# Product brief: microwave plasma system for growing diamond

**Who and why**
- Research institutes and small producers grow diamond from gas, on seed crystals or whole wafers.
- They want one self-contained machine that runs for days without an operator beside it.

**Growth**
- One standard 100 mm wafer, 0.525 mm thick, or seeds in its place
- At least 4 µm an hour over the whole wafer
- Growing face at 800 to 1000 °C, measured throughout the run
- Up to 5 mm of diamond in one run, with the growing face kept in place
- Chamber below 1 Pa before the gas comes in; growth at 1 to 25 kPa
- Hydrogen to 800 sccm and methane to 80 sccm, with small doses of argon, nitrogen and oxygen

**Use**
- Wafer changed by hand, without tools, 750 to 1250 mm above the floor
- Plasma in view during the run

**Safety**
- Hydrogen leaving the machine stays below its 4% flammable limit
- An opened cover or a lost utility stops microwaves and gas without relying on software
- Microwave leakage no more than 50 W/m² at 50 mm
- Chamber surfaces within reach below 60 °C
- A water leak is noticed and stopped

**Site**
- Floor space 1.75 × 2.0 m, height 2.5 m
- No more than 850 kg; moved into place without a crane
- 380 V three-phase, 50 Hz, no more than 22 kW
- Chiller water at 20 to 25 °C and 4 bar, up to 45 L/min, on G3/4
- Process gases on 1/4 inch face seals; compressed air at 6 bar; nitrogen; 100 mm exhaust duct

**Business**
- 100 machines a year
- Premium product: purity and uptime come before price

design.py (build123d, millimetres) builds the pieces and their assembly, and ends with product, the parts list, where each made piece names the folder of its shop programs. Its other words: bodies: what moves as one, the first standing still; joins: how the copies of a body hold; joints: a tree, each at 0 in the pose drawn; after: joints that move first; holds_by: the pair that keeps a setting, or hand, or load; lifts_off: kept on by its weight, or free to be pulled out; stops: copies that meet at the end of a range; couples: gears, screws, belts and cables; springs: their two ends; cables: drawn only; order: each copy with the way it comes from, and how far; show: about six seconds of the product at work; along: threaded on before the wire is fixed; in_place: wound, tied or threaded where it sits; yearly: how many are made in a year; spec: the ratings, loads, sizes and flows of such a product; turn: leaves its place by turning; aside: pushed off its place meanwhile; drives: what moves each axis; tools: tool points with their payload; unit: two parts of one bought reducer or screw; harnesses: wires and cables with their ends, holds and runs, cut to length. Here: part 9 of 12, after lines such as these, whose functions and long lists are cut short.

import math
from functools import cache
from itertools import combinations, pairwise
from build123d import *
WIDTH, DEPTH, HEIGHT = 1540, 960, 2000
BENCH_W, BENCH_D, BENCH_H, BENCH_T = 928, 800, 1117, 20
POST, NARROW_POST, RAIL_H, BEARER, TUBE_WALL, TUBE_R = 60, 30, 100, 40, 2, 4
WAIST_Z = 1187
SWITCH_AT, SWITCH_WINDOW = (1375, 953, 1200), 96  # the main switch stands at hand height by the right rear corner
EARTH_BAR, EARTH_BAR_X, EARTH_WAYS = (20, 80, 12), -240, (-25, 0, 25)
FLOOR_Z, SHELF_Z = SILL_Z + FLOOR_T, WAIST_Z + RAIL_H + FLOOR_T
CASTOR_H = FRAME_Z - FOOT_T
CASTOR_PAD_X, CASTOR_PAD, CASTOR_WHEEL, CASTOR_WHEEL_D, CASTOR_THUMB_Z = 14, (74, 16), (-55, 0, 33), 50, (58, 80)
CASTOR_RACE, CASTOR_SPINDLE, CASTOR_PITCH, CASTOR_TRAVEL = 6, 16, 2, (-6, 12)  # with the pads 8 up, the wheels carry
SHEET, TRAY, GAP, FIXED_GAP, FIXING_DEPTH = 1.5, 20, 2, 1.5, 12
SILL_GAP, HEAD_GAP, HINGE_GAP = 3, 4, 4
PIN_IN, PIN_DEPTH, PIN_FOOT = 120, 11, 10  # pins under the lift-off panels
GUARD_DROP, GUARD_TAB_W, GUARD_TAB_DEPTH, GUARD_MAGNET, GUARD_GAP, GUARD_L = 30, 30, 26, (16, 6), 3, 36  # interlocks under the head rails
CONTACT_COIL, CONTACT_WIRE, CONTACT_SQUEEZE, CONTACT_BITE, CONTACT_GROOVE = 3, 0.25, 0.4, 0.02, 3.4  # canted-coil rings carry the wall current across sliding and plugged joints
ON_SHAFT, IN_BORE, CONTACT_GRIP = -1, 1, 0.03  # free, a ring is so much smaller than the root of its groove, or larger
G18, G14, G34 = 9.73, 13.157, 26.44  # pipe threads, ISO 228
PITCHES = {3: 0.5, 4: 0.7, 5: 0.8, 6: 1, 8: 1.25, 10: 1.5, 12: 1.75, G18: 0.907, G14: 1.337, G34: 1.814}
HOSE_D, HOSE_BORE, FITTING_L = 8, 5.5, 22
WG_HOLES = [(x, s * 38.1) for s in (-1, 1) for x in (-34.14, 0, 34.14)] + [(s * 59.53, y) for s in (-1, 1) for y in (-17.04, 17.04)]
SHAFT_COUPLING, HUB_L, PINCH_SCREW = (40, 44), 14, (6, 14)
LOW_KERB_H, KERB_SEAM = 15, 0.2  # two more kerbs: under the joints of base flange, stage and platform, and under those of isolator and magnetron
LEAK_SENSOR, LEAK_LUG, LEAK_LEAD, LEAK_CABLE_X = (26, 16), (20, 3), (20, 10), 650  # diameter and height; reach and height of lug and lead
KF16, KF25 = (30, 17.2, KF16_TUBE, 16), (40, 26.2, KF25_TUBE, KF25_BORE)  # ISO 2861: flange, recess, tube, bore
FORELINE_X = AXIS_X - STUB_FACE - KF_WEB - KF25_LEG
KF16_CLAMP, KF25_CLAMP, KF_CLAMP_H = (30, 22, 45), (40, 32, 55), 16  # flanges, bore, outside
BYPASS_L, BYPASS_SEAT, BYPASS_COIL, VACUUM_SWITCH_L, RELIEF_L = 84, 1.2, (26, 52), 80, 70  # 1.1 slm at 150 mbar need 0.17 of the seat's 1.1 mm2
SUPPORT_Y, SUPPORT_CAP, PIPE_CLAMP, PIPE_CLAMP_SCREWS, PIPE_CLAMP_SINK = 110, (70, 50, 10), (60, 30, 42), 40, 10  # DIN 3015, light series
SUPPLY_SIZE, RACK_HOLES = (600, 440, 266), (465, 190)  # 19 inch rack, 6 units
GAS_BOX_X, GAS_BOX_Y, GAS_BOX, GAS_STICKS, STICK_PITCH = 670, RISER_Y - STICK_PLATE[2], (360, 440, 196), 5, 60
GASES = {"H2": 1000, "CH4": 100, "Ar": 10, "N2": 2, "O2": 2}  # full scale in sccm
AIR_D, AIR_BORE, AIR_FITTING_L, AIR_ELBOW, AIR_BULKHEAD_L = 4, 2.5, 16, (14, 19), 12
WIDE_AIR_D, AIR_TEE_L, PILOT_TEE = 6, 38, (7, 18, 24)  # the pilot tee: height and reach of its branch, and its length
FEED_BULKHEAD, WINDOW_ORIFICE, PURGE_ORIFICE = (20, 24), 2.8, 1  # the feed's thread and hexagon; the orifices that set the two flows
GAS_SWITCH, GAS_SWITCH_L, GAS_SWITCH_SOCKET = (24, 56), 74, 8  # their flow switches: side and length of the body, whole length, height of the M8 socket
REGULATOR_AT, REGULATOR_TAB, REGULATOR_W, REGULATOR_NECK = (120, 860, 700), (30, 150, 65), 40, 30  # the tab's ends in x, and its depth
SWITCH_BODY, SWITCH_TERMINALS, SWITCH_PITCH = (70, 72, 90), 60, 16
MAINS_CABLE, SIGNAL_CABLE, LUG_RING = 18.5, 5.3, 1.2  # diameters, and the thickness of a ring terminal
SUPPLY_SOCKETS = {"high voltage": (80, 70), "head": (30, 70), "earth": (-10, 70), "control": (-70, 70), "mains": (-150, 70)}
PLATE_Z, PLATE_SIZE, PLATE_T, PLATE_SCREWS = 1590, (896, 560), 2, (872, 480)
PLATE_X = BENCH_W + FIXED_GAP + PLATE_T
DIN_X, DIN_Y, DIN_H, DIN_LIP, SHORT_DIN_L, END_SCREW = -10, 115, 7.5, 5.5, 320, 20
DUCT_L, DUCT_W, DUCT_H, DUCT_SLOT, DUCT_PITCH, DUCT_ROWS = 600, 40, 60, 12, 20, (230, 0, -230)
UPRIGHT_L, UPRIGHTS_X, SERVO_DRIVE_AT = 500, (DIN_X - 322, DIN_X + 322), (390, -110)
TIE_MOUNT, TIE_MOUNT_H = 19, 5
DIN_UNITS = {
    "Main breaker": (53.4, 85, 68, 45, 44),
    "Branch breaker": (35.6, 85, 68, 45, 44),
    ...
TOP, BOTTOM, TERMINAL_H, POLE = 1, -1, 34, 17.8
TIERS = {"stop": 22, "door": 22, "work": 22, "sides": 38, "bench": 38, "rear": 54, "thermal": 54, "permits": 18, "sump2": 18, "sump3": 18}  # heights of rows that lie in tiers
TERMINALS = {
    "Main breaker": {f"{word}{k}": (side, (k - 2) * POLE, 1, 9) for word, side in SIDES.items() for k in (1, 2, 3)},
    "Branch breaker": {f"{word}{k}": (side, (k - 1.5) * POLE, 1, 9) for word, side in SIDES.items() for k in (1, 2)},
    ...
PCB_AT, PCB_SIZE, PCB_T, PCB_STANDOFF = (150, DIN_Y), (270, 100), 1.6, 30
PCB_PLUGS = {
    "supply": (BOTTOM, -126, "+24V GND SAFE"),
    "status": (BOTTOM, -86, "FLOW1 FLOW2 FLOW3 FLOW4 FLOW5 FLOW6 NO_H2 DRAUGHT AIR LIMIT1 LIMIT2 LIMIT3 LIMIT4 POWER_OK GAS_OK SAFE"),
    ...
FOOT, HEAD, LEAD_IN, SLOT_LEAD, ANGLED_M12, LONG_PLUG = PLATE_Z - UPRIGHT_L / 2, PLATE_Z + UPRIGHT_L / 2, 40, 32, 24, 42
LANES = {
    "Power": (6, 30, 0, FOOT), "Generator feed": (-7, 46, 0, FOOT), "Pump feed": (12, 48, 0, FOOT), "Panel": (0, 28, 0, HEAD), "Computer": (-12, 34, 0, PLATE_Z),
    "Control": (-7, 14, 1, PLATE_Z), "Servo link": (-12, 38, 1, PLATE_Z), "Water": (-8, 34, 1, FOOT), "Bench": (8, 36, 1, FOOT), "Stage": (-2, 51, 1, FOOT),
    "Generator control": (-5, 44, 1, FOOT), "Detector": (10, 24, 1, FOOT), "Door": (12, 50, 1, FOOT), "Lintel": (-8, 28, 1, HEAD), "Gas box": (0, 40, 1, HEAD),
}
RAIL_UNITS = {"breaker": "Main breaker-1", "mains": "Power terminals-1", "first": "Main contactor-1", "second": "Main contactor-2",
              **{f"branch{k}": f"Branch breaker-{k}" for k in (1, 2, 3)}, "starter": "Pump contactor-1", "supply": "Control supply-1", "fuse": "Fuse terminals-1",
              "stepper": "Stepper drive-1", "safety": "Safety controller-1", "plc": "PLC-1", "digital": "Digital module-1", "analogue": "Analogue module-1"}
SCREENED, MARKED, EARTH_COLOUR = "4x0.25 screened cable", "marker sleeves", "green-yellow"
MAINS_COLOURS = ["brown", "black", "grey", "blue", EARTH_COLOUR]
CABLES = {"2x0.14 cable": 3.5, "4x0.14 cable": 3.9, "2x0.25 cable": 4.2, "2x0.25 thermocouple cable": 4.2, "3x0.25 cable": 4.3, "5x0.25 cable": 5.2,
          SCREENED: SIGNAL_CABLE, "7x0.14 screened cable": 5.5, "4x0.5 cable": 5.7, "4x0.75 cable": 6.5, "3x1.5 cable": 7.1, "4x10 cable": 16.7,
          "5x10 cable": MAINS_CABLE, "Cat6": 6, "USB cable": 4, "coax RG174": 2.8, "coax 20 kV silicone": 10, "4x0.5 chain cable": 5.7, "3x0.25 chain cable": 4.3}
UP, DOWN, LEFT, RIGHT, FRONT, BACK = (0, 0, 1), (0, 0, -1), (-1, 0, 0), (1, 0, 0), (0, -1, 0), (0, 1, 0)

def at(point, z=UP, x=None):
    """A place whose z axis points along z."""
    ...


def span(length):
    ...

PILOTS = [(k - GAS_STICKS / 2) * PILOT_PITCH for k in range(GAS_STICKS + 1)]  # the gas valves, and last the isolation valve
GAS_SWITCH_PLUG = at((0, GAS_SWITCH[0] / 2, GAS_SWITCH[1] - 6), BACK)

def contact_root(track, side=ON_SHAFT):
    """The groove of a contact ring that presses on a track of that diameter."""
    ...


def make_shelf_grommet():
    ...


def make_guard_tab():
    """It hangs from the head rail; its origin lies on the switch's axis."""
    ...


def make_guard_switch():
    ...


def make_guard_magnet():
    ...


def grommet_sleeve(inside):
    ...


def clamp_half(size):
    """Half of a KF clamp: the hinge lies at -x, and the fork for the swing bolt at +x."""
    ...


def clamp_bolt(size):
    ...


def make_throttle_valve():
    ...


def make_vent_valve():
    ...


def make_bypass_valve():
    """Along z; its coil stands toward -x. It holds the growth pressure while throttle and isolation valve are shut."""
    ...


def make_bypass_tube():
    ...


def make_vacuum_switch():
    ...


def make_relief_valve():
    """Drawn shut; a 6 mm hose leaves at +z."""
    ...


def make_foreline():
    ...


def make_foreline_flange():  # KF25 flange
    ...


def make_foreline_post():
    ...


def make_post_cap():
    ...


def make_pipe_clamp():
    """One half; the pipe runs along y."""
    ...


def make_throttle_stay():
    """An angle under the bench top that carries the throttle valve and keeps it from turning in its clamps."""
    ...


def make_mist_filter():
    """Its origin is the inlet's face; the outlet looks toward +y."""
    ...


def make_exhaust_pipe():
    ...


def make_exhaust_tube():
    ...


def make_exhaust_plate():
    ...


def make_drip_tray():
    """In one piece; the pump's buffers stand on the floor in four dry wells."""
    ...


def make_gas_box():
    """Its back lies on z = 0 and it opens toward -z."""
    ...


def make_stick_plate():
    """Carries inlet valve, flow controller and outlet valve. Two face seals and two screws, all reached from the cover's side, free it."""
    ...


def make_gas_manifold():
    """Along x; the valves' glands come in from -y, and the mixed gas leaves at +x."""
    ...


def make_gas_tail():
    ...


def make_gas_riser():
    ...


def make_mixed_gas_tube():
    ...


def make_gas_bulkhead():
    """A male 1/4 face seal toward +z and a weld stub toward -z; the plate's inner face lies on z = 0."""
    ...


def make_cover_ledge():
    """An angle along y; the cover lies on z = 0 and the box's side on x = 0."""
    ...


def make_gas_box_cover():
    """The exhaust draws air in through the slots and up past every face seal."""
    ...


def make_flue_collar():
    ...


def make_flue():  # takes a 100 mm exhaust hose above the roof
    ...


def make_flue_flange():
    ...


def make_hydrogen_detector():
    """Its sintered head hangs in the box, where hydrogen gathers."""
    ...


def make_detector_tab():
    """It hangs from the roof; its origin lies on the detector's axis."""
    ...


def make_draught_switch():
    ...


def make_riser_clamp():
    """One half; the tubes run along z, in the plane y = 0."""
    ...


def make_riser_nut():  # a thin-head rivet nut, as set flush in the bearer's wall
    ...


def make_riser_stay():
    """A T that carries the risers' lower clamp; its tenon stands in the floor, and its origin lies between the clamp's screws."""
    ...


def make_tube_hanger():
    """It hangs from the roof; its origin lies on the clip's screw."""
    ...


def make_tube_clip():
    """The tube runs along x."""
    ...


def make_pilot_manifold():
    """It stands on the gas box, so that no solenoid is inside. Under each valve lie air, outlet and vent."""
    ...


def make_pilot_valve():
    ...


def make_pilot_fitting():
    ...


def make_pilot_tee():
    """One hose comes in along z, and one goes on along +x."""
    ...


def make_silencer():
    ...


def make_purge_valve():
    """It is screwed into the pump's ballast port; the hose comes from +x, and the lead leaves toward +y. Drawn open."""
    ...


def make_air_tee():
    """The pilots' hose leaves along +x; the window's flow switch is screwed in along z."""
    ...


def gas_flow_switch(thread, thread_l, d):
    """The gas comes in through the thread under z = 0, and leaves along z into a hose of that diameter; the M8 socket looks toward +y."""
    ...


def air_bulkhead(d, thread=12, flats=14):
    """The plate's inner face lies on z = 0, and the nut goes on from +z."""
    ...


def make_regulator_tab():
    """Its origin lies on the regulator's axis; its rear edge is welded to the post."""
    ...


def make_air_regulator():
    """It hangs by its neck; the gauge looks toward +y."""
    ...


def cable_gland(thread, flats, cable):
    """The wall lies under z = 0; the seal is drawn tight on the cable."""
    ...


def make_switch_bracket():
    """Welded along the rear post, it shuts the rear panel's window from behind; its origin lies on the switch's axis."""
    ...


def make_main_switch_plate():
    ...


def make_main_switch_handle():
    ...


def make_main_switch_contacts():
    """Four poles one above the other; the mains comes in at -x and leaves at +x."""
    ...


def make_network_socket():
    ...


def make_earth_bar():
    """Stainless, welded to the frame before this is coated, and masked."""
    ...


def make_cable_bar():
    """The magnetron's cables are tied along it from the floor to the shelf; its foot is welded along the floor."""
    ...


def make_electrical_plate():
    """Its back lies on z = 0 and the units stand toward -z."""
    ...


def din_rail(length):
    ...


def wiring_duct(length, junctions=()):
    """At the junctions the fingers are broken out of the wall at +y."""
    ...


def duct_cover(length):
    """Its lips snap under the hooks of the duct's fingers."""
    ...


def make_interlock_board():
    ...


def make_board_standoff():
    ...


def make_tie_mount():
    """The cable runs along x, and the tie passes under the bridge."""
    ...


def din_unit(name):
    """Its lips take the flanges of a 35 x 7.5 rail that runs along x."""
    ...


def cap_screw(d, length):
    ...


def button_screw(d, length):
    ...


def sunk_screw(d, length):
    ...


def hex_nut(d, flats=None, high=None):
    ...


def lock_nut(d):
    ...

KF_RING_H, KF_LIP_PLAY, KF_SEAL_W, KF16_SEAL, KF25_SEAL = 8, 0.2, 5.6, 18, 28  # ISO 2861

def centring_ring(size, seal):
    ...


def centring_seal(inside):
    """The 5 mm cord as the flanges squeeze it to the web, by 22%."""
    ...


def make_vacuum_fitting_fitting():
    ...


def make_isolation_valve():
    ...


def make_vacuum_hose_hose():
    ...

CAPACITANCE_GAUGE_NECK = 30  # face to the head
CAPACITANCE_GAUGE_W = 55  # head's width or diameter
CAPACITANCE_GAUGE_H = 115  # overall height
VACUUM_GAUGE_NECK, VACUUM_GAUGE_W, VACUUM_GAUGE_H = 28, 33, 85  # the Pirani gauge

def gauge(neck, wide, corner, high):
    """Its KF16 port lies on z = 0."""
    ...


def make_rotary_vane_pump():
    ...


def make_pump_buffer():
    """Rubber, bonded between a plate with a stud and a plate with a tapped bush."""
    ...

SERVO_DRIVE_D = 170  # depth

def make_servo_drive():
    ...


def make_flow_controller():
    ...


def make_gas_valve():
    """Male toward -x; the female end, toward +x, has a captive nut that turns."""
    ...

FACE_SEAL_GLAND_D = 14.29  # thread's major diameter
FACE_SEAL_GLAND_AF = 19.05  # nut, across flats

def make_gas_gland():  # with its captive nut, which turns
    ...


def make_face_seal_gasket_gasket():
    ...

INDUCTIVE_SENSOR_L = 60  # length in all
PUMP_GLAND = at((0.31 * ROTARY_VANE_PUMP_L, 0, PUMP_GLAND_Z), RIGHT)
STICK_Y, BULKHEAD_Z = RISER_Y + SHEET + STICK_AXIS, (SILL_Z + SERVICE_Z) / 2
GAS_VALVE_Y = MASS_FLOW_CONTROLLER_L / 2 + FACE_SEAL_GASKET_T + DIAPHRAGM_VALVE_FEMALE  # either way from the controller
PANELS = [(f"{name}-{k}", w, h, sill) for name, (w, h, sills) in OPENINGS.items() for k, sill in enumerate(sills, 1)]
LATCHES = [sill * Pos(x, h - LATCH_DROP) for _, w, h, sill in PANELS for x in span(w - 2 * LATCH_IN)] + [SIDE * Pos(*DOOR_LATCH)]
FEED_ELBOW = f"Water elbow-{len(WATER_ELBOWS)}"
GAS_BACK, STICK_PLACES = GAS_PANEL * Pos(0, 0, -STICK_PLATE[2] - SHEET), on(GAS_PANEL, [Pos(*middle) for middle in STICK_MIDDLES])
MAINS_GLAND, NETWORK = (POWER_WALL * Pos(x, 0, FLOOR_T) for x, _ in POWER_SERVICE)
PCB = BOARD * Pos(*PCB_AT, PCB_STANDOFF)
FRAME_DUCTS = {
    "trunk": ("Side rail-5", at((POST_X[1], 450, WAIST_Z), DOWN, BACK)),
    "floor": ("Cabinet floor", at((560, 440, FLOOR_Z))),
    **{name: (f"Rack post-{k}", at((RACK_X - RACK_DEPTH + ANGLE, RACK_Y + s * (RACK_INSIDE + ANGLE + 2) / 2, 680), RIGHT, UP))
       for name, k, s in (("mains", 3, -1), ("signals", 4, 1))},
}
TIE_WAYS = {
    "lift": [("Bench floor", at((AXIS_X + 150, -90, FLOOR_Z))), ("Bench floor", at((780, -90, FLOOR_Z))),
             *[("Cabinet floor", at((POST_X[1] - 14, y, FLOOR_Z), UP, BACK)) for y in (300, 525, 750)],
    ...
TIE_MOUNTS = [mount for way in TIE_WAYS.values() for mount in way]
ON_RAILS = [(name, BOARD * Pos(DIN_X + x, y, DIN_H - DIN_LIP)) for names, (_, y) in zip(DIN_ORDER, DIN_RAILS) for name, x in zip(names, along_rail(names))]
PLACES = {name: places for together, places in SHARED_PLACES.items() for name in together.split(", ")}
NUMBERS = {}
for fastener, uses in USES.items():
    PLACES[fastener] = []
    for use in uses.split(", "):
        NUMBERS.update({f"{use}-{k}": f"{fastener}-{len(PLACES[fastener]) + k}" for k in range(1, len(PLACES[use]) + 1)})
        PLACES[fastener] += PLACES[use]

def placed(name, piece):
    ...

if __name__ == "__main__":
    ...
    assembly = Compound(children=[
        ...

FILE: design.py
        *placed("KF25 clamp", clamp_half(KF25_CLAMP)),  # KF25 clamp
        *placed("KF25 clamp bolt", clamp_bolt(KF25_CLAMP)),  # KF25 clamp bolt
        *placed("KF16 ring", centring_ring(KF16, KF16_SEAL)),  # KF16 ring
        *placed("KF16 seal", centring_seal(KF16_SEAL)),  # KF16 seal
        *placed("KF16 clamp", clamp_half(KF16_CLAMP)),  # KF16 clamp
        *placed("KF16 clamp bolt", clamp_bolt(KF16_CLAMP)),  # KF16 clamp bolt
        *placed("Process gauge", gauge(CAPACITANCE_GAUGE_NECK, CAPACITANCE_GAUGE_W, CAPACITANCE_GAUGE_W / 2 - 0.01, CAPACITANCE_GAUGE_H)),  # Process gauge
        *placed("Pirani gauge", gauge(VACUUM_GAUGE_NECK, VACUUM_GAUGE_W, 4, VACUUM_GAUGE_H)),  # Pirani gauge
        *placed("Vent valve", make_vent_valve()),  # Vent valve
        *placed("Bypass valve", make_bypass_valve()),  # Bypass valve
        *placed("Bypass tube", make_bypass_tube()),  # Bypass tube
        *placed("Vacuum switch", make_vacuum_switch()),  # Vacuum switch
        *placed("Relief valve", make_relief_valve()),  # Relief valve
        *placed("Relief bulkhead", air_bulkhead(WIDE_AIR_D)),  # Relief bulkhead
        *placed("Throttle valve", make_throttle_valve()),  # Throttle valve
        *placed("Vacuum elbow", make_vacuum_fitting_fitting()),  # Vacuum elbow
        *placed("Isolation valve", make_isolation_valve()),  # Isolation valve
        *placed("Vacuum hose", make_vacuum_hose_hose()),  # Vacuum hose
        *placed("Foreline", make_foreline()),  # Foreline
        *placed("Foreline flange", make_foreline_flange()),  # Foreline flange
        *placed("Drip tray", make_drip_tray()),  # Drip tray
        *placed("Pump", make_rotary_vane_pump()),  # Pump
        *placed("Pump buffer", make_pump_buffer()),  # Pump buffer
        *placed("Buffer nut", lock_nut(8)),  # Buffer nut
        *placed("Pump screw", cap_screw(8, 20)),  # Pump screw
        *placed("Gas box", make_gas_box()),  # Gas box
        *placed("Electrical plate", make_electrical_plate()),  # Electrical plate
        *placed("Gas valve", make_gas_valve()),  # Gas valve

        *placed("Stick plate", make_stick_plate()),  # Stick plate
        *placed("Gas gasket", make_face_seal_gasket_gasket()),  # Gas gasket
        *placed("Gas gland", make_gas_gland()),  # Gas gland
        *placed("Gas manifold", make_gas_manifold()),  # Gas manifold
        *placed("Gas tail", make_gas_tail()),  # Gas tail
        *placed("Gas riser", make_gas_riser()),  # Gas riser
        *placed("Mixed gas tube", make_mixed_gas_tube()),  # Mixed gas tube
        *placed("Gas bulkhead", make_gas_bulkhead()),  # Gas bulkhead
        *placed("Gas bulkhead nut", hex_nut(FACE_SEAL_GLAND_D, FACE_SEAL_GLAND_AF, 5)),  # Gas bulkhead nut
        *placed("DIN rail", din_rail(DUCT_L)),  # DIN rail
        *placed("Rail end clip", din_unit("Rail end clip")),  # Rail end clip
        *placed("Tie mount", make_tie_mount()),  # Tie mount
        *placed("Wiring duct", wiring_duct(DUCT_L)),  # Wiring duct
        *placed("Servo drive", make_servo_drive()),  # Servo drive
        *placed("Main breaker", din_unit("Main breaker")),  # Main breaker
        *placed("Branch breaker", din_unit("Branch breaker")),  # Branch breaker
        *placed("Main contactor", din_unit("Main contactor")),  # Main contactor
        *placed("Pump contactor", din_unit("Pump contactor")),  # Pump contactor
        *placed("Control supply", din_unit("Control supply")),  # Control supply
        *placed("Power terminals", din_unit("Power terminals")),  # Power terminals
        *placed("Safety controller", din_unit("Safety controller")),  # Safety controller
        *placed("PLC", din_unit("PLC")),  # PLC
        *placed("Analogue module", din_unit("Analogue module")),  # Analogue module
        *placed("Stepper drive", din_unit("Stepper drive")),  # Stepper drive
        *placed("Gas valve screw", sunk_screw(5, 12)),  # Gas valve screw
        *placed("Flow controller", make_flow_controller()),  # Flow controller
        *placed("Cover ledge", make_cover_ledge()),  # Cover ledge
        *placed("Gas box cover", make_gas_box_cover()),  # Gas box cover
        *placed("Button screw M4x8", button_screw(4, 8)),  # Button screw M4x8
        *placed("Flue collar", make_flue_collar()),  # Flue collar
        *placed("Flue", make_flue()),  # Flue
        *placed("Flue flange", make_flue_flange()),  # Flue flange
        *placed("Hydrogen detector", make_hydrogen_detector()),  # Hydrogen detector
        *placed("Detector tab", make_detector_tab()),  # Detector tab
        *placed("Lock nut M20", hex_nut(20, 24, 5)),  # Lock nut M20
        *placed("Draught switch", make_draught_switch()),  # Draught switch
        *placed("Bus gland", cable_gland(12, 15, SIGNAL_CABLE)),  # Bus gland
        *placed("Bus gland nut", hex_nut(12, 17, 4)),  # Bus gland nut
        *placed("Riser clamp", make_riser_clamp()),  # Riser clamp
        *placed("Riser stay", make_riser_stay()),  # Riser stay
        *placed("Riser nut", make_riser_nut()),  # Riser nut
        *placed("Tube hanger", make_tube_hanger()),  # Tube hanger
        *placed("Tube clip", make_tube_clip()),  # Tube clip
        *placed("Foreline post", make_foreline_post()),  # Foreline post
        *placed("Post cap", make_post_cap()),  # Post cap
        *placed("Pipe clamp", make_pipe_clamp()),  # Pipe clamp
        *placed("Throttle stay", make_throttle_stay()),  # Throttle stay
        *placed("Mist filter", make_mist_filter()),  # Mist filter
        *placed("Exhaust pipe", make_exhaust_pipe()),  # Exhaust pipe
        *placed("Exhaust tube", make_exhaust_tube()),  # Exhaust tube
        *placed("Exhaust plate", make_exhaust_plate()),  # Exhaust plate
        *placed("Air bulkhead", air_bulkhead(AIR_D)),  # Air bulkhead
        *placed("Feed bulkhead", air_bulkhead(HOSE_D, *FEED_BULKHEAD)),  # Feed bulkhead
        *placed("Air flow switch", gas_flow_switch(G18, 6, WIDE_AIR_D)),  # Air flow switch
        *placed("Purge flow switch", gas_flow_switch(12, 15, AIR_D)),  # Purge flow switch
        *placed("Regulator tab", make_regulator_tab()),  # Regulator tab
        *placed("Air regulator", make_air_regulator()),  # Air regulator
        *placed("Regulator nut", hex_nut(REGULATOR_NECK, 36, 6)),  # Regulator nut
        *placed("Air tee", make_air_tee()),  # Air tee
        *placed("Purge valve", make_purge_valve()),  # Purge valve
        *placed("Pilot manifold", make_pilot_manifold()),  # Pilot manifold
        *placed("Pilot valve", make_pilot_valve()),  # Pilot valve
        *placed("Pilot fitting", make_pilot_fitting()),  # Pilot fitting
        *placed("Pilot tee", make_pilot_tee()),  # Pilot tee
        *placed("Silencer", make_silencer()),  # Silencer
        *placed("Guard tab", make_guard_tab()),  # Guard tab
        *placed("Guard switch", make_guard_switch()),  # Guard switch
        *placed("Guard magnet", make_guard_magnet()),  # Guard magnet
        *placed("Mains gland", cable_gland(32, 41, MAINS_CABLE)),  # Mains gland
        *placed("Mains gland nut", hex_nut(32, 41, 6)),  # Mains gland nut
        *placed("Main switch plate", make_main_switch_plate()),  # Main switch plate
        *placed("Switch bracket", make_switch_bracket()),  # Switch bracket
        *placed("Main switch handle", make_main_switch_handle()),  # Main switch handle
        *placed("Main switch contacts", make_main_switch_contacts()),  # Main switch contacts
        *placed("Network socket", make_network_socket()),  # Network socket
        *placed("Earth bar", make_earth_bar()),  # Earth bar
        *placed("Shelf grommet", make_shelf_grommet()),  # Shelf grommet
        *placed("Cable bar", make_cable_bar()),  # Cable bar
        *placed("Cable sleeve", grommet_sleeve(WIDE_AIR_D)),  # Cable sleeve
        *placed("Fuse terminals", din_unit("Fuse terminals")),  # Fuse terminals
        *placed("Digital module", din_unit("Digital module")),  # Digital module
        *placed("Short DIN rail", din_rail(SHORT_DIN_L)),  # Short DIN rail
        *placed("Duct cover", duct_cover(DUCT_L)),  # Duct cover
        *placed("Upright duct", wiring_duct(UPRIGHT_L, DUCT_ROWS)),  # Upright duct
        *placed("Upright duct cover", duct_cover(UPRIGHT_L)),  # Upright duct cover
        *placed("Interlock board", make_interlock_board()),  # Interlock board
        *placed("Board standoff", make_board_standoff()),  # Board standoff
    ])


# The product

FRAME_STEEL, PANEL_STEEL = ("mild steel S235", "#e4e3d6 paint"), ("steel DC01", "#e4e3d6 paint")
VACUUM_STEEL, ALUMINIUM = ("stainless steel 304L", "stainless"), ("aluminium 6061-T6", "aluminium")
CASTOR, LATCH = "levelling castor 500 kg, stem M12, 110 high", "quarter-turn swing latch 94 x 28, cam 45"
DOOR_HINGE, FLAP_HINGE = "weld-on lift-off cabinet hinge 50 x 10, stainless", "flush hinge 50 x 8, stainless"
COMPUTER, USB = "touch panel computer 15.6 inch, 24 V 40 W", "USB-A panel socket M22"
SIGNAL_TOWER = "signal tower 54 mm, 3 lamps and buzzer, LED 24 V 4 W"
GAS_GLAND, GAS_BULKHEAD = "face seal gland and nut 1/4, tube 6.35, 28 long", "bulkhead connector, 1/4 face seal to tube weld, with its nut"
STOP_UNIT = "emergency stop button 22 mm, 40 mm head, twist release, 2 NC, grip 3.5"
SELECTOR_UNIT = "selector switch 22 mm, 2 positions, maintained, 1 NO, grip 1.5"
FAN, VANE_PUMP = "axial fan with brushless motor, 120 x 120 x 25, 24 V 3.8 W, 135 m3/h", "rotary vane pump 16 m3/h, KF25, 230 V 550 W, oil box 105 wide"
LIMIT_SENSOR, WATER_VALVE = "inductive sensor M12, flush, 2 mm, PNP 24 V, plug M12", "mini ball valve G1/4, male to female, T handle, 15 bar"
GAS_FILTER, CROSS_SLIDE = "inline gas filter with 1/4 inch compression ends", "dovetail cross slide 80 x 80, travel 20 x 20, a micrometer lead screw M5 x 0.5 on each axis"
THIN_NUT, MAIN_SWITCH_UNIT = "thin nut M12 x 1, 17 across flats, 4 high", "rotary switch disconnector 63 A 400 V, 4-pole, padlockable, for a 22.5 hole"
LARGE_GLAND, SMALL_GLAND = (f"dome gland M{thread} x 1.5 with lock nut, for cable of {sizes} mm, PA6" for thread, sizes in ((32, "11 to 21"), (12, "3.5 to 7")))
REGULATOR, NETWORK_UNIT = "air filter-regulator G1/8, 0.5 to 8 bar, with gauge and pressure switch 24 V PNP", "RJ45 panel coupler M22, Cat6"
DETECTOR = "hydrogen detector 0 to 4 vol%, flameproof head M20, 24 V 1.5 W, PNP output, plug M12"
STAGE_MOTOR = "NEMA 17 stepper motor, 48 long, 1.7 A, with lead screw Tr8 x 2 x 200 and nut"
FLOW_CONTROLLER = "mass flow controller 1/4 face seal, 28.5 wide, 24 V 3 W, RS-485; one each for " + ", ".join(f"{gas} {full} sccm" for gas, full in GASES.items())


def made(names, material, finish, *threads):
    more = {"threads": list(threads)} if threads else {}
    return {name: {"folder": name.lower().replace(" ", "_"), "material": material, "finish": finish, **more} for name in names.split(", ")}


def bought(name, material, finish, grams, *threads, **more):
    return {"bought": name, "material": material, "finish": finish, "grams": grams, **({"threads": list(threads)} if threads else {}), **more}


def standard(name, finish="stainless"):
    return {"bought": name, "finish": finish}


def seal(inside, cord, compound):
    return {"bought": f"ORING {inside}x{cord}", "material": f"rubber {compound}", "finish": "black rubber"}


def contact(track, side=ON_SHAFT):
    free = f"{contact_root(track, side) * (1 + side * CONTACT_GRIP):.1f} {'inside' if side == ON_SHAFT else 'outside'}"
    name = (f"canted-coil RF contact ring, {'welded endless' if side == ON_SHAFT else 'butted'}, {free} and {CONTACT_COIL} high when free, "
            f"{CONTACT_COIL - CONTACT_SQUEEZE} high as fitted, wire {CONTACT_WIRE}, silver-plated")
    return bought(name, "beryllium copper", "silver", round(track / 45, 1), flexible=True)


def male(d, pitch, start, end):
    """A thread between two points, or between two heights on the z axis."""
    start, end = (p if isinstance(p, tuple) else (0, 0, p) for p in (start, end))
    return {"male": True, "d": d, "pitch": pitch, "from": start, "to": end}


def female(d, pitch, start, end):
    return {**male(d, pitch, start, end), "male": False}


def pinch_thread(z):
    return female(4, 0.7, (-1, PINCH_SCREW[1], z), (-11, PINCH_SCREW[1], z))


def port_threads(places, d=G18, depth=10):
    return [female(d, PITCHES[d], tuple(origin(place)), tuple(origin(place * Pos(0, 0, -depth)))) for place in places]


def copies(text):
    """ "Lid, Side rail-1-3": every copy of the lid, and the first and third side rail."""
    found = []
    for item in text.split(", "):
        name, *numbers = item.split("-")
        found += [item] if item[0] == "@" else [f"{name}-{k}" for k in numbers or range(1, len(PLACES[name]) + 1)]
    return [NUMBERS.get(copy, copy) for copy in found]


def join(how, first, second):
    """Each of the first with each of the second."""
    return [[a, b, how] for a in copies(first) for b in copies(second)]


def paired(how, first, second):
    return [[a, b, how] for a, b in zip(copies(first), copies(second), strict=True)]


def origin(place):
    return [round(v, 3) for v in place.position]


def toward(place, local=UP):
    return [round(v, 6) for v in (place * Pos(*local)).position - place.position]


def along(place, travel):
    return [round(travel * v, 3) for v in toward(place)]


def put(text, way, travel):
    return {"put": copies(text), "from": way, "travel": travel}


def led(text, *path):
    return {"put": copies(text), "path": path}


def fit(text, travel, local=UP):
    """Each copy comes in along its own z; those that come from the same side share a step."""
    steps = {}
    for copy in copies(text):
        name, k = copy.split("-")
        steps.setdefault(tuple(toward(PLACES[name][int(k) - 1], local)), []).append(copy)
    return [{"put": names, "from": way, "travel": travel} for way, names in steps.items()]


def group(name, first, *steps):
    return {"group": name, "steps": [{"put": copies(first)}, *steps]}


def spread(text, travel, out):
    """Each screw of a circle is brought in from the side, and then along its own z."""
    places = PLACES[text]
    middle = sum((place.position for place in places), Vector()) / len(places)
    return [led(copy, along(place, travel), [round(v, 3) for v in (place.position - middle).normalized() * out]) for copy, place in zip(copies(text), places)]


def by_way_of(*legs):
    """Like fit, for copies that have these legs to go before the last move along their own axis."""
    return lambda text, travel, local=UP: [led(", ".join(step["put"]), [travel * v for v in step["from"]], *legs) for step in fit(text, travel, local)]


under_bench = by_way_of([0, 0, -130])


def kf_ring(size, *joints, how=fit):
    return [step for k in joints for step in how(f"KF{size} ring-{k}, KF{size} seal-{k}", 20)]


def kf_clamp(size, *joints, how=fit):
    """The halves are shut round both flanges, and the bolt is swung into its fork."""
    name, other = f"KF{size} clamp", len(PLACES[f"KF{size} ring"])
    return [step for k in joints for step in (*how(f"{name}-{k}-{k + other}", size + 6, BACK), *how(f"{name} bolt-{k}", 15, RIGHT))]


def flange_steps(name, travels):
    """The fasteners of each waveguide joint come from the left; the last two pass over the guide."""
    steps, count = [], len(WG_HOLES)
    for k, travel in enumerate(travels):
        ring_of, back = copies(name)[count * k:count * (k + 1)], along(PLACES[name][count * k], travel)
        steps += [led(", ".join(ring_of[-2:]), back, [0, 0, 80], [-500, 0, 0]), led(", ".join(ring_of[:-2]), back, [-500, 0, 0])]
    return steps


def gas_row(row, names="Gas gland"):
    """The face seals of all sticks: row 0 is at their inlets, row 1 at their outlets."""
    return ", ".join(f"{name}-{GAS_STICKS * row + k + 1}" for name in names.split(", ") for k in range(GAS_STICKS))


def stick_steps(k):
    """Each stick is built and leak-tested on its plate, and goes in through the cover's opening."""
    def own(name, count):
        return name + "".join(f"-{count * (k - 1) + n + 1}" for n in range(count))

    valves = [put(f"{name}-{k + GAS_STICKS * (row + first)}", way, 25) for row, way in enumerate((DOWN, UP)) for name, first in (("Gas gasket", 2), ("Gas valve", 0))]
    return [group(f"stick {k}", f"Flow controller-{k}", *valves, put(f"Stick plate-{k}", FRONT, 20),
                  *fit(f"{own('Flow controller screw', 2)}, {own('Gas valve screw', 4)}", 20)), put(f"@stick {k}", BACK, 220)]


def mounts_on(*seats, other=False):
    """The tie mounts that are stuck to these pieces, or all the others."""
    return "Tie mount" + "".join(f"-{k}" for k, (seat, _) in enumerate(TIE_MOUNTS, 1) if (seat in seats) != other)


def duct_steps(name):
    """The frame's ducts, or their covers."""
    return [led(f"{name}-4", [0, 0, -30], [120, 0, 0]), put(f"{name}-5", UP, 130), led(f"{name}-6-7", [30, 0, 0], [0, 0, 400])]


def rail_steps():
    """The units slide on along their rail, the rearmost first."""
    names = [name for name, _ in ON_RAILS]
    return [put(f"{name}-{names[:k + 1].count(name)}", FRONT, DUCT_L) for k, name in enumerate(names)][::-1]


def latch_steps(numbers):
    return [*fit(f"Latch housing-{numbers}, Latch handle-{numbers}", 50), *fit(f"Latch nut-{numbers}", 50, DOWN)]


def panel_pivot(sill):
    return {"at": origin(sill * Pos(0, SILL_GAP, PIN_FOOT / 2 - PIN_DEPTH)), "axis": toward(sill, RIGHT)}


def castor_joints(k, castor):
    """Swivel, wheel, and the screw that the thumb wheel turns; screwed down, the pad lifts the machine."""
    swivel = f"castor swivel {k}"
    return [axis_joint(swivel, "hinge", "frame", castor * Pos(0, 0, CASTOR_H - CASTOR_RACE)), axis_joint(f"castor wheel {k}", "hinge", swivel, castor * at(CASTOR_WHEEL, FRONT)),
            axis_joint(f"levelling screw {k}", "screw", swivel, castor * Pos(CASTOR_PAD_X, 0, CASTOR_PAD[1]), pitch=CASTOR_PITCH,
                       range=[360 * travel / CASTOR_PITCH for travel in CASTOR_TRAVEL])]


def cam_step(k):
    """A cam is set to its keeper from inside, through the open rear; below the shelf the way leads between lift and gas lines."""
    latch, cam = LATCHES[k - 1], f"Latch cam-{k}"
    x, y, z = (latch * Pos(0, 0, -TRAY - 60)).position
    if z > SHELF_Z:
        return led(cam, along(latch, -120))
    legs = [[0, 0, round(AISLE[1] - z)], [round(AISLE[0] - x), 0, 0]]
    return led(cam, along(latch, -60), *(legs[::-1] if x < FORELINE_X and abs(y - SUPPORT_Y) < POST else legs))


def panel_steps(k, copy, sill):
    """The panel is set on its pins and swung in; the rear ones come last, with their cams on and turned open."""
    path = [[0, 0, 10], along(sill, TRAY + 1), [0, -60, 0] if k == 2 else along(sill, 60), along(sill, 150)]
    angle = math.degrees(math.asin((TRAY + 3) / PANELS[k - 1][2]))
    inside = fit(f"Panel tab-{k}", 30) + fit(f"Guard magnet-{k}", 30, DOWN)
    latches, swing = f"{2 * k - 1}-{2 * k}", {"put": [f"@{copy.lower()}"], "turn": {**panel_pivot(sill), "angle": angle}, "path": path}
    if "rear" in copy:
        return [group(copy.lower(), copy, *inside, *latch_steps(latches), *fit(f"Latch cam-{latches}", 20, DOWN)), swing]
    return [group(copy.lower(), copy, *inside, *latch_steps(latches)), swing, cam_step(2 * k - 1), cam_step(2 * k)]


def wire_end(copy, by, point, out, row=RIGHT, **more):
    """Where a harness ends; point and directions are in the piece's own coordinates."""
    name, k = copy.split("-")
    place = PLACES[name][int(k) - 1]
    return {"on": copy, "by": by, "at": origin(place * Pos(*point)), "out": toward(place, out), "row": toward(place, row), **more}


def socket_end(copy, by, place, length, **more):
    """A harness's end in a socket that stands on a place of the piece."""
    return wire_end(copy, by, origin(place * Pos(0, 0, length)), toward(place), toward(place, RIGHT), **more)


def guard_end(k):
    return wire_end(f"Guard switch-{k}", "lead", (0, 0, -GUARD_L), DOWN)


def limit_end(k):
    return wire_end(f"Limit sensor-{k}", "M12 4", (0, 0, -INDUCTIVE_SENSOR_L), DOWN, keyed=MARKED)


def flow_switch_end(copy):
    return socket_end(copy, "M8 4", GAS_SWITCH_PLUG, GAS_SWITCH_SOCKET, keyed=MARKED)


def leak_end(k):
    return wire_end(f"Leak sensor-{k}", "lead", (0, -LEAK_LEAD[0], LEAK_LEAD[1]), FRONT)


def leak_cable(k, start):
    return cable("3x0.25 cable", start, f"leak{k}", 0.02, "1 2 3", f"+24V GND DRY{k}")


def over_low_kerb(end):
    """A leak sensor's lead rises over the kerb before it."""
    return [(*ahead(end, reach)[:2], end["at"][2] + LOW_KERB_H) for reach in (45, 75)]


def earth_end(k, out):
    return wire_end("Earth bar-1", "ring M6", (0, EARTH_WAYS[k], EARTH_BAR[2]), out, UP)


def switch_ends(way):
    return {f"pole{k}": wire_end("Main switch contacts-1", "ferrule", (way[0] * SWITCH_BODY[0] / 2, (2.5 - k) * SWITCH_PITCH, -SWITCH_TERMINALS), way, BACK)
            for k in (1, 2, 3, 4)}


def from_switch(way, upper, lower, *onward):
    """The four poles of one side gather under the main switch, and go down its bracket through two ties."""
    ends, (x, y, high), low = switch_ends(way), upper["at"], lower["at"][2]
    fork = (*ahead(ends["pole1"], 35)[:2], SWITCH_AT[2] - 70)
    return [*[[pole, ahead(end, 35), fork] for pole, end in ends.items()], [fork, *[(x, y, z) for z in (high + 70, high, low, low - 50)], *onward]]


def terminal(name):
    """An end on the electrical plate: "board gas" is a plug of the interlock board, "plc lamps" a row of a unit's terminals."""
    unit, port = name.split()
    if unit == "board":
        side, x, _ = PCB_PLUGS[port]
        return {"board": "Interlock board-1", "ref": f"J{list(PCB_PLUGS).index(port) + 1}", "keyed": "coding pins",
                "at": origin(PCB * Pos(x, side * PCB_SIZE[1] / 2, 6)), "out": [0, 0, side]}
    kind = RAIL_UNITS[unit].split("-")[0]
    side, x, _, pitch = TERMINALS[kind][port]
    place = (x, side * DIN_UNITS[kind][1] / 2, TIERS.get(port, TERMINAL_H)), (0, side, 0)
    return wire_end(RAIL_UNITS[unit], "ferrule", *place, pitch=pitch) if pitch else wire_end(RAIL_UNITS[unit], "RJ45", *place, keyed="coloured boots")


def ahead(end, reach):
    return tuple(round(v + reach * w, 3) for v, w in zip(end["at"], end["out"]))


def lug_bend(end):
    """Where the wire of a ring terminal may bend."""
    x, y, z = ahead(end, 40)
    return x, y - 4, z


def ties(way, *diameters):
    """The holds t1, t2 and so on; the last of the bundle's diameters holds for the rest."""
    return {f"t{k}": {"tie": f"Tie mount-{PLACES['Tie mount'].index(place) + 1}", "along": toward(place, RIGHT),
                      "at": origin(place * Pos(0, 0, TIE_MOUNT_H + diameters[:k][-1] / 2))} for k, (_, place) in enumerate(TIE_WAYS[way], 1)}


def through(duct, harness, *stations):
    """Points on a harness's lane in a duct of the frame: in and out of it, or at stations from its middle."""
    stations = stations or (-DUCT_L / 2 - LEAD_IN, *span(DUCT_L), DUCT_L / 2 + LEAD_IN)
    return [origin(FRAME_DUCTS[duct][1] * Pos(x, *LANES[harness][:2])) for x in stations]


def upright(harness, *heights):
    """Points on the line of a harness's lane in its upright duct."""
    beside, high, duct, _ = LANES[harness]
    return [(PLATE_X + high, DEPTH / 2 + UPRIGHTS_X[duct] + beside, z) for z in heights]


def from_beside(harness):
    """Through the middle slot of an upright duct onto a harness's lane in the middle row."""
    beside, high, duct, _ = LANES[harness]
    x, y, outward = PLATE_X + high, DEPTH / 2 + UPRIGHTS_X[duct], 2 * duct - 1
    return [(x, y + outward * DUCT_W / 2, PLATE_Z), (x, y - outward * 2 * DUCT_W, PLATE_Z + beside)]


def into_ducts(harness, name):
    """The way from a terminal through the nearest slot, along its row, and along the upright duct to where the harness comes in."""
    beside, _, _, inlet = LANES[harness]
    (x, y, z), side = terminal(name)["at"], terminal(name)["out"][2]
    row = min((PLATE_Z + row for row in DUCT_ROWS if side * (PLATE_Z + row - z) > 0), key=lambda row: abs(row - z))
    slot, (corner, root) = DUCT_PITCH * round(y / DUCT_PITCH), upright(harness, row + beside, inlet)
    return [name, ((x + corner[0]) / 2, slot, row - side * SLOT_LEAD), (corner[0], slot, corner[2]), corner, root]


@cache
def duct_boxes():
    """Each duct's box, as its spans along x, y and z, and the axis that it lies along."""
    return {f"{name}-{k}": ([sorted(pair) for pair in zip(origin(place * Pos(-length / 2, -DUCT_W / 2)), origin(place * Pos(length / 2, DUCT_W / 2, DUCT_H)))],
                            [abs(v) for v in toward(place, RIGHT)].index(1))
            for name, length in (("Wiring duct", DUCT_L), ("Upright duct", UPRIGHT_L)) for k, place in enumerate(PLACES[name], 1)}


def duct_at(point):
    """The duct that a point lies in, and whether it lies in one of its mouths."""
    for duct, (spans, axis) in duct_boxes().items():
        if all(low <= v <= high for v, (low, high) in zip(point, spans)):
            return duct, point[axis] in spans[axis]
    return None, False


def lies_between(a, point, b, detour=1e-5):
    return math.dist(a, point) + math.dist(point, b) < math.dist(a, b) + detour


def part_way(a, b, share):
    return [round(v + share * (w - v), 3) for v, w in zip(a, b)]


def branches(ways, names):
    """Joins the ways into a tree, and cuts it at the named points, at its forks and at the ducts' mouths."""
    points, links = {point for way in ways for point in way}, {}
    for a, b in {pair for way in ways for pair in pairwise(way)}:
        for p, q in pairwise(sorted((point for point in points if lies_between(a, point, b)), key=lambda point: math.dist(a, point))):
            links.setdefault(p, set()).add(q)
            links.setdefault(q, set()).add(p)
    while spare := next((point for point in links if len(links[point]) == 1 and point not in names), None):
        links[links.pop(spare).pop()].remove(spare)
    cuts = [point for point in sorted(links) if point in names or len(links[point]) > 2 or duct_at(point)[1]]
    for chain in [[start, point] for start in cuts for point in sorted(links[start])]:
        while chain[-1] not in cuts:
            chain += links[chain[-1]] - {chain[-2]}
        if chain[0] < chain[-1]:
            yield chain


def eased(points, *held):
    """The bends between the first and last point; a square one close to a hold is opened out."""
    for (tip, bend, beyond), is_held in zip(((0, 1, 2), (-1, -2, -3)), held):
        if is_held and len(points) > 2:
            short, long = (Vector(points[k]) - Vector(points[bend]) for k in (tip, beyond))
            if short.length < LEAD_IN - 5 < long.length and abs(short.dot(long)) < 1:
                points[bend] = part_way(points[bend], points[beyond], DUCT_SLOT / long.length)
    return points[1:-1]


def loom(name, ends=None, holds=None, ways=(), free=(), wires=(), cables=(), after="Water fitting-4", mains=False):
    """A harness: free runs hang as they will, and ways are dressed by hand. Its ends on the electrical plate follow from its wires and cables."""
    used = [end.split(".")[0] for wire in wires for end in wire[1:3]] + [item[word] for item in cables for word in ("from", "to")]
    inside = {end: terminal(end) for end in used if end not in (ends or {})}
    ends, holds = {**(ends or {}), **inside}, dict(holds or {})
    spots = {key: tuple(item["at"]) for key, item in {**ends, **holds}.items()}
    ways = [[spots[item] if isinstance(item, str) else tuple(item) for item in way] for way in [*ways, *[into_ducts(name, end) for end in inside]]]
    names, runs = {point: key for key, point in spots.items()}, list(free)
    chains = list(branches(ways, names))
    legs = [leg for chain in chains for leg in (chain[:2], chain[:-3:-1])]
    for fork in sorted({point for point, _ in legs} - set(names)):
        a, b = min(combinations([(Vector(q) - Vector(p)).normalized() for p, q in legs if p == fork], 2), key=lambda pair: pair[0].dot(pair[1]))
        names[fork] = f"y{len(holds) + 1}"
        holds[names[fork]] = {"at": fork, "along": [round(v, 3) for v in (a - b).normalized()]}
    for chain in chains:
        start, end = names[chain[0]], names[chain[-1]]
        bends = [b for a, b, c in zip(chain, chain[1:], chain[2:]) if not lies_between(a, b, c, 0.1)]
        first, last = (LONG_PLUG / math.dist(chain[0], chain[-1]) * ends.get(tip, {}).get("by", "").startswith(("M", "D-sub")) for tip in (start, end))
        bends = eased([chain[0], *bends, chain[-1]], start in holds, end in holds) or (chain[1:-1] if {start, end} & set(inside) else [])
        bends = bends or [part_way(chain[0], chain[-1], min(max(0.5, first), 1 - last))]
        runs.append({"via": [start, 0, *bends, end], "dressed": True})
        # Where each centimetre of it lies: long runs name their duct, and those in the open are covered
        ducts = [duct_at(part_way(a, b, mm / math.dist(a, b)))[0] for a, b in pairwise(chain) for mm in range(1, math.ceil(math.dist(a, b)), 10)]
        duct = max(ducts, key=ducts.count, default=None)
        if duct and ducts.count(duct) > max(10, 0.6 * len(ducts)):
            runs[-1]["in"] = duct
        elif not any(ducts) and not {start, end} & set(inside):
            if mains or duct_at(chain[0])[1] or duct_at(chain[-1])[1] or all(tip in holds and "by" not in holds[tip] for tip in (start, end)):
                runs[-1]["cover"] = "sleeve" if mains else "spiral"
    return {"name": name, "after": after, "ends": ends, "holds": holds, "runs": runs, "wires": list(wires), "cables": list(cables)}


def cores(nets, colours, amps):
    return [[net, str(pin), str(pin), colour, amps] for pin, (net, colour) in enumerate(zip(nets.split(), colours.split(), strict=True), 1)]


def cable(kind, start, end, amps, pins="", nets="", first=1, colours="brown blue black white grey pink violet"):
    """Its cores start on the pins from first onward, and end on the pins named; a plug of the board gives their nets."""
    if start.startswith("board"):
        nets = " ".join(PCB_PLUGS[start.split()[1]][2].split()[first - 1:])
    found = [[net, str(first + k), pin, colour, amps] for k, (net, pin, colour) in enumerate(zip(nets.split(), pins.split(), colours.split()))]
    return {"kind": kind, "d": CABLES[kind], "from": start, "to": end, **({"cores": found} if found else {"amps": amps})}


def sensor_cables(plug, ends):
    """M12 and M8, IEC 61076-2: 1 plus, 3 minus, 4 the switched output."""
    return [cable("3x0.25 cable", f"board {plug}", end, 0.06, "1 3 4", first=1 + 3 * k) for k, end in enumerate(ends.split())]


def guard_cables(port, *numbers):
    """Both contacts of each switch have a test pulse and an input of their own."""
    return [cable("4x0.14 cable", f"safety {port}", f"guard{n}", 0.02, "1 2 3 4", f"TEST{n}A GUARD{n}A TEST{n}B GUARD{n}B", 1 + 4 * k) for k, n in enumerate(numbers)]


def board_wires(plug, nets, end, first=1, size="0.25 mm2 dark blue", amps=0.01):
    """Single wires from a plug of the board to terminals side by side."""
    return [[net, f"board {plug}.{PCB_PLUGS[plug][2].split().index(net) + 1}", f"{end}.{first + k}", size, amps] for k, net in enumerate(nets.split())]


def fed(fuse, end, amps):
    """24 V and its return, to a unit's first two terminals."""
    return [[net, f"fuse {fuse}.{pin}", f"{end}.{pin}", f"0.75 mm2 {colour}", amps] for pin, net, colour in ((1, "+24V", "dark blue"), (2, "GND", "white"))]


def single(net, start, end, size, colour, amps):
    return [net, *[name if "." in name else f"{name}.1" for name in (start, end)], f"{size} mm2 {colour}", amps]


def air_cable(start, end, d=AIR_D, colour="orange"):
    return {"kind": {AIR_D: "PU hose 4x2.5", WIDE_AIR_D: "PU hose 6x4", HOSE_D: "PU hose 8x5.5"}[d], "d": d, "colour": colour, "from": start, "to": end}

def air_end(name):
    """The mouth of a push-in fitting; "Pilot tee-1 branch" is the one at a tee's side."""
    copy = name.removesuffix(" branch")
    if copy == FEED_ELBOW:
        return mouth(copy)
    if "elbow" in copy or "Purge valve" in copy or copy != name:
        high, reach = PILOT_TEE[:2] if "Pilot" in copy else AIR_ELBOW
        return wire_end(copy, "fitting", (reach, 0, high), RIGHT, BACK)
    if "bulkhead" in copy:
        return wire_end(copy, "fitting", (0, 0, -AIR_BULKHEAD_L), DOWN)
    if "flow switch" in copy:
        return wire_end(copy, "fitting", (0, 0, GAS_SWITCH_L), UP)
    length = {"Pilot fitting": AIR_FITTING_L, "Pilot tee": PILOT_TEE[2], "Relief valve": RELIEF_L}[copy.split("-")[0]]
    return wire_end(copy, "fitting", (0, 0, length), UP)


def air_hose(name, start, end, *way, holds=None, **kind):
    return loom(name, {"start": air_end(start), "end": air_end(end)}, holds, free=[["start", *way, "end"]], cables=[air_cable("start", "end", **kind)])


def in_cable_sleeve(k):
    return {"sleeve": {"by": f"Cable sleeve-{k}", "at": origin(PLACES["Cable sleeve"][k - 1] * Pos(0, 0, -BENCH_T / 2)), "along": UP}}


def inlet_pilot(k):
    """One pilot opens both valves of a stick; this hose passes beside the controller."""
    stick = STICK_PLACES[-k]
    way = [origin(stick * Pos(*point)) for point in ((STICK_PITCH / 2, 30, 85), (STICK_PITCH / 2, -50, 120), (5, -GAS_VALVE_Y, 120))]
    return air_hose(f"Inlet pilot {k}", f"Pilot tee-{k} branch", f"Pilot fitting-{k + len(PILOTS)}", 245, *way)


def vent_harness():
    """Nitrogen comes to the vent valve; what the relief valve lets out goes into the exhausted gas box."""
    ends = {name: air_end(copy) for name, copy in (("nitrogen", "Air bulkhead-1"), ("vent", "Pilot fitting-14"), ("relief", "Relief valve-1"), ("box", "Relief bulkhead-1"))}
    return loom("Vent and relief", ends, ties("vent", 9),
                free=[["vent", 600, (500, -440, 960), "t1"], ["relief", 845, (470, -630, 1010), (560, -520, 975), "t1"], ["t1", 485, "t2", 290, "t3"],
                      ["t3", 200, (640, 790, 1220), "box"], ["t3", 1090, (560, 790, 1100), (507, 840, 400), "nitrogen"]],
                cables=[air_cable("nitrogen", "vent"), air_cable("relief", "box", WIDE_AIR_D, "red")])


# Mains: 380 V three-phase with neutral and earth, 28 A > main switch > main breaker C40 > power terminals, and from there
#   380 V 24 A   two main contactors in series > high-voltage supply > magnetron head
#   220 V 4 A    branch breaker 1 > pump contactor > vane pump
#   220 V 2.8 A  branch breaker 2 > servo drive > lift motor
#   220 V 2.5 A  branch breaker 3 > control supply > fuse terminals, 24 V

def mains_harness():
    x, y, z = origin(MAINS_GLAND)
    ends = {"site": {"by": "open", "at": [x, y + 70, z], "out": FRONT}, "strip": {"by": "strip", "at": [x, y - 45, z], "along": FRONT},
            "earth": earth_end(1, LEFT), **switch_ends(LEFT)}
    fork, nets = (x, y - 100, z), dict(zip("L1 L2 L3 N PE".split(), [*switch_ends(LEFT), "earth"]))
    holds = {"gland": {"by": "Mains gland-1", "at": [x, y + 10, z], "along": FRONT}, **ties("mains", 18)}
    return loom("Mains", ends, holds,
                [["strip", fork], ["earth", lug_bend(ends["earth"]), (x + 60, y - 150, z), (x, y - 150, z), fork],
                 *from_switch(LEFT, holds["t1"], holds["t2"], (x - 70, fork[1], 460), (x - 70, *fork[1:]), fork)],
                [["site", 60, "gland", 55, "strip"]],
                [single(net, f"strip.{k}", end, 10, colour, 28 if k < 4 else 4) for k, ((net, end), colour) in enumerate(zip(nets.items(), MAINS_COLOURS), 1)],
                [cable("5x10 cable", "site", "strip", 28, "1 2 3 4 5", " ".join(nets), colours=" ".join(MAINS_COLOURS))], mains=True)


def power_harness():
    ends = {**switch_ends(RIGHT), "earth": earth_end(0, LEFT), "servo": wire_end("Servo drive-1", "pluggable 5.08 3", (-8, 20, SERVO_DRIVE_D - 7), UP, BACK)}
    holds = ties("power", 18, 18, 18, 7, 18)
    x, _, z = holds["t1"]["at"]
    (far, _, high), (deep, _, row), rear = ahead(ends["servo"], 35), into_ducts("Power", "supply mains")[2], DEPTH / 2 + UPRIGHTS_X[1]
    wires = [single("N1", "pole4", "mains bottom9", 10, "blue", 4), single("PE", "earth", "mains top10", 10, EARTH_COLOUR, 0),
             single("PE", "mains bottom10", "supply mains.3", 1.5, EARTH_COLOUR, 0), single("PE", "mains bottom11", "servo.3", 1.5, EARTH_COLOUR, 0)]
    for k, (colour, load) in enumerate(zip(MAINS_COLOURS, ("starter bottom", "servo", "supply mains")), 1):
        wires += [single(f"1L{k}", f"pole{k}", f"breaker top{k}", 10, colour, 28), single(f"2L{k}", f"breaker bottom{k}", f"mains bottom{2 * k - 1}", 10, colour, 28),
                  single(f"2L{k}", f"mains bottom{2 * k}", f"first bottom{k}", 10, colour, 24), single(f"6L{k}", f"first top{k}", f"second top{k}", 10, colour, 24),
                  single(f"2L{k}", f"mains top{2 * k}", f"branch{k} top1", 10, colour, 4), single("N1", f"mains top{6 + k}", f"branch{k} top2", 10, "blue", 4),
                  single(f"4L{k}", f"branch{k} bottom1", f"{load}.1", 1.5, colour, 4), single(f"4N{k}", f"branch{k} bottom2", f"{load}.2", 1.5, "blue", 4)]
    return loom("Power", ends, holds,
                [*from_switch(RIGHT, holds["t5"], holds["t6"], (x + 130, 840, 490), (x, 840, 400), (x, 840, BULKHEAD_Z), (x, 780, z)),
                 ["earth", lug_bend(ends["earth"]), (1400, 780, z), "t4", (x, 780, z), "t1", "t2", (x, 310, z), *through("mains", "Power", -DUCT_L / 2 - 2 * LEAD_IN),
                  *through("mains", "Power"), (*holds["t3"]["at"][:2], WAIST_Z - 20), "t3", (*holds["t3"]["at"][:2], WAIST_Z + 55), *upright("Power", FOOT - 50, FOOT)],
                 ["servo", ahead(ends["servo"], 35), (far, rear + 40, high), (deep, rear + 40, FOOT + 30), (deep, rear, FOOT + 30), (deep, rear - 30, row), (deep, DEPTH / 2, row)]],
                wires=wires, mains=True)


def generator_feed():
    holds = ties("generator", CABLES["4x10 cable"])
    ends = {"supply": wire_end("High voltage supply-1", "lead", (*SUPPLY_SOCKETS["mains"], -SUPPLY_SIZE[0] - 25), DOWN),
            "strip": {"by": "strip", "at": [*holds["t2"]["at"][:2], WAIST_Z + 45], "along": UP}}
    colours = [*MAINS_COLOURS[:3], EARTH_COLOUR]
    return loom("Generator feed", ends, holds, [["strip", (*holds["t2"]["at"][:2], WAIST_Z + 65), *upright("Generator feed", FOOT - 45, FOOT)]],
                [["supply", 585, (715, 300, 690), (820, 200, 700), (985, 215, 780), "t1", 345, "t2", 30, "strip"]],
                [*[single(f"3L{k}", f"second bottom{k}", f"strip.{k}", 10, colours[k - 1], 24) for k in (1, 2, 3)],
                 single("PE", "mains bottom12", "strip.4", 10, EARTH_COLOUR, 0)],
                [cable("4x10 cable", "strip", "supply", 24, "1 2 3 4", "3L1 3L2 3L3 PE", colours=" ".join(colours))], mains=True)


def pump_feed():
    holds = ties("pump", CABLES["3x1.5 cable"])
    ends = {"pump": socket_end("Pump-1", "lead", PUMP_GLAND, 20), "strip": {"by": "strip", "at": [*holds["t3"]["at"][:2], WAIST_Z + 45], "along": UP}}
    return loom("Pump feed", ends, holds, [["strip", (*holds["t3"]["at"][:2], WAIST_Z + 65), *upright("Pump feed", FOOT - 45, FOOT)]],
                [["pump", 655, (700, 260, 380), (960, 205, 400), "t1", 383, "t2", 322, "t3", 30, "strip"]],
                [single("5L1", "starter top.1", "strip.1", 1.5, "brown", 4), single("5N1", "starter top.2", "strip.2", 1.5, "blue", 4),
                 single("PE", "mains top11", "strip.3", 1.5, EARTH_COLOUR, 0)],
                [cable("3x1.5 cable", "strip", "pump", 4, "1 2 3", "5L1 5N1 PE", colours=f"brown blue {EARTH_COLOUR}")], mains=True)
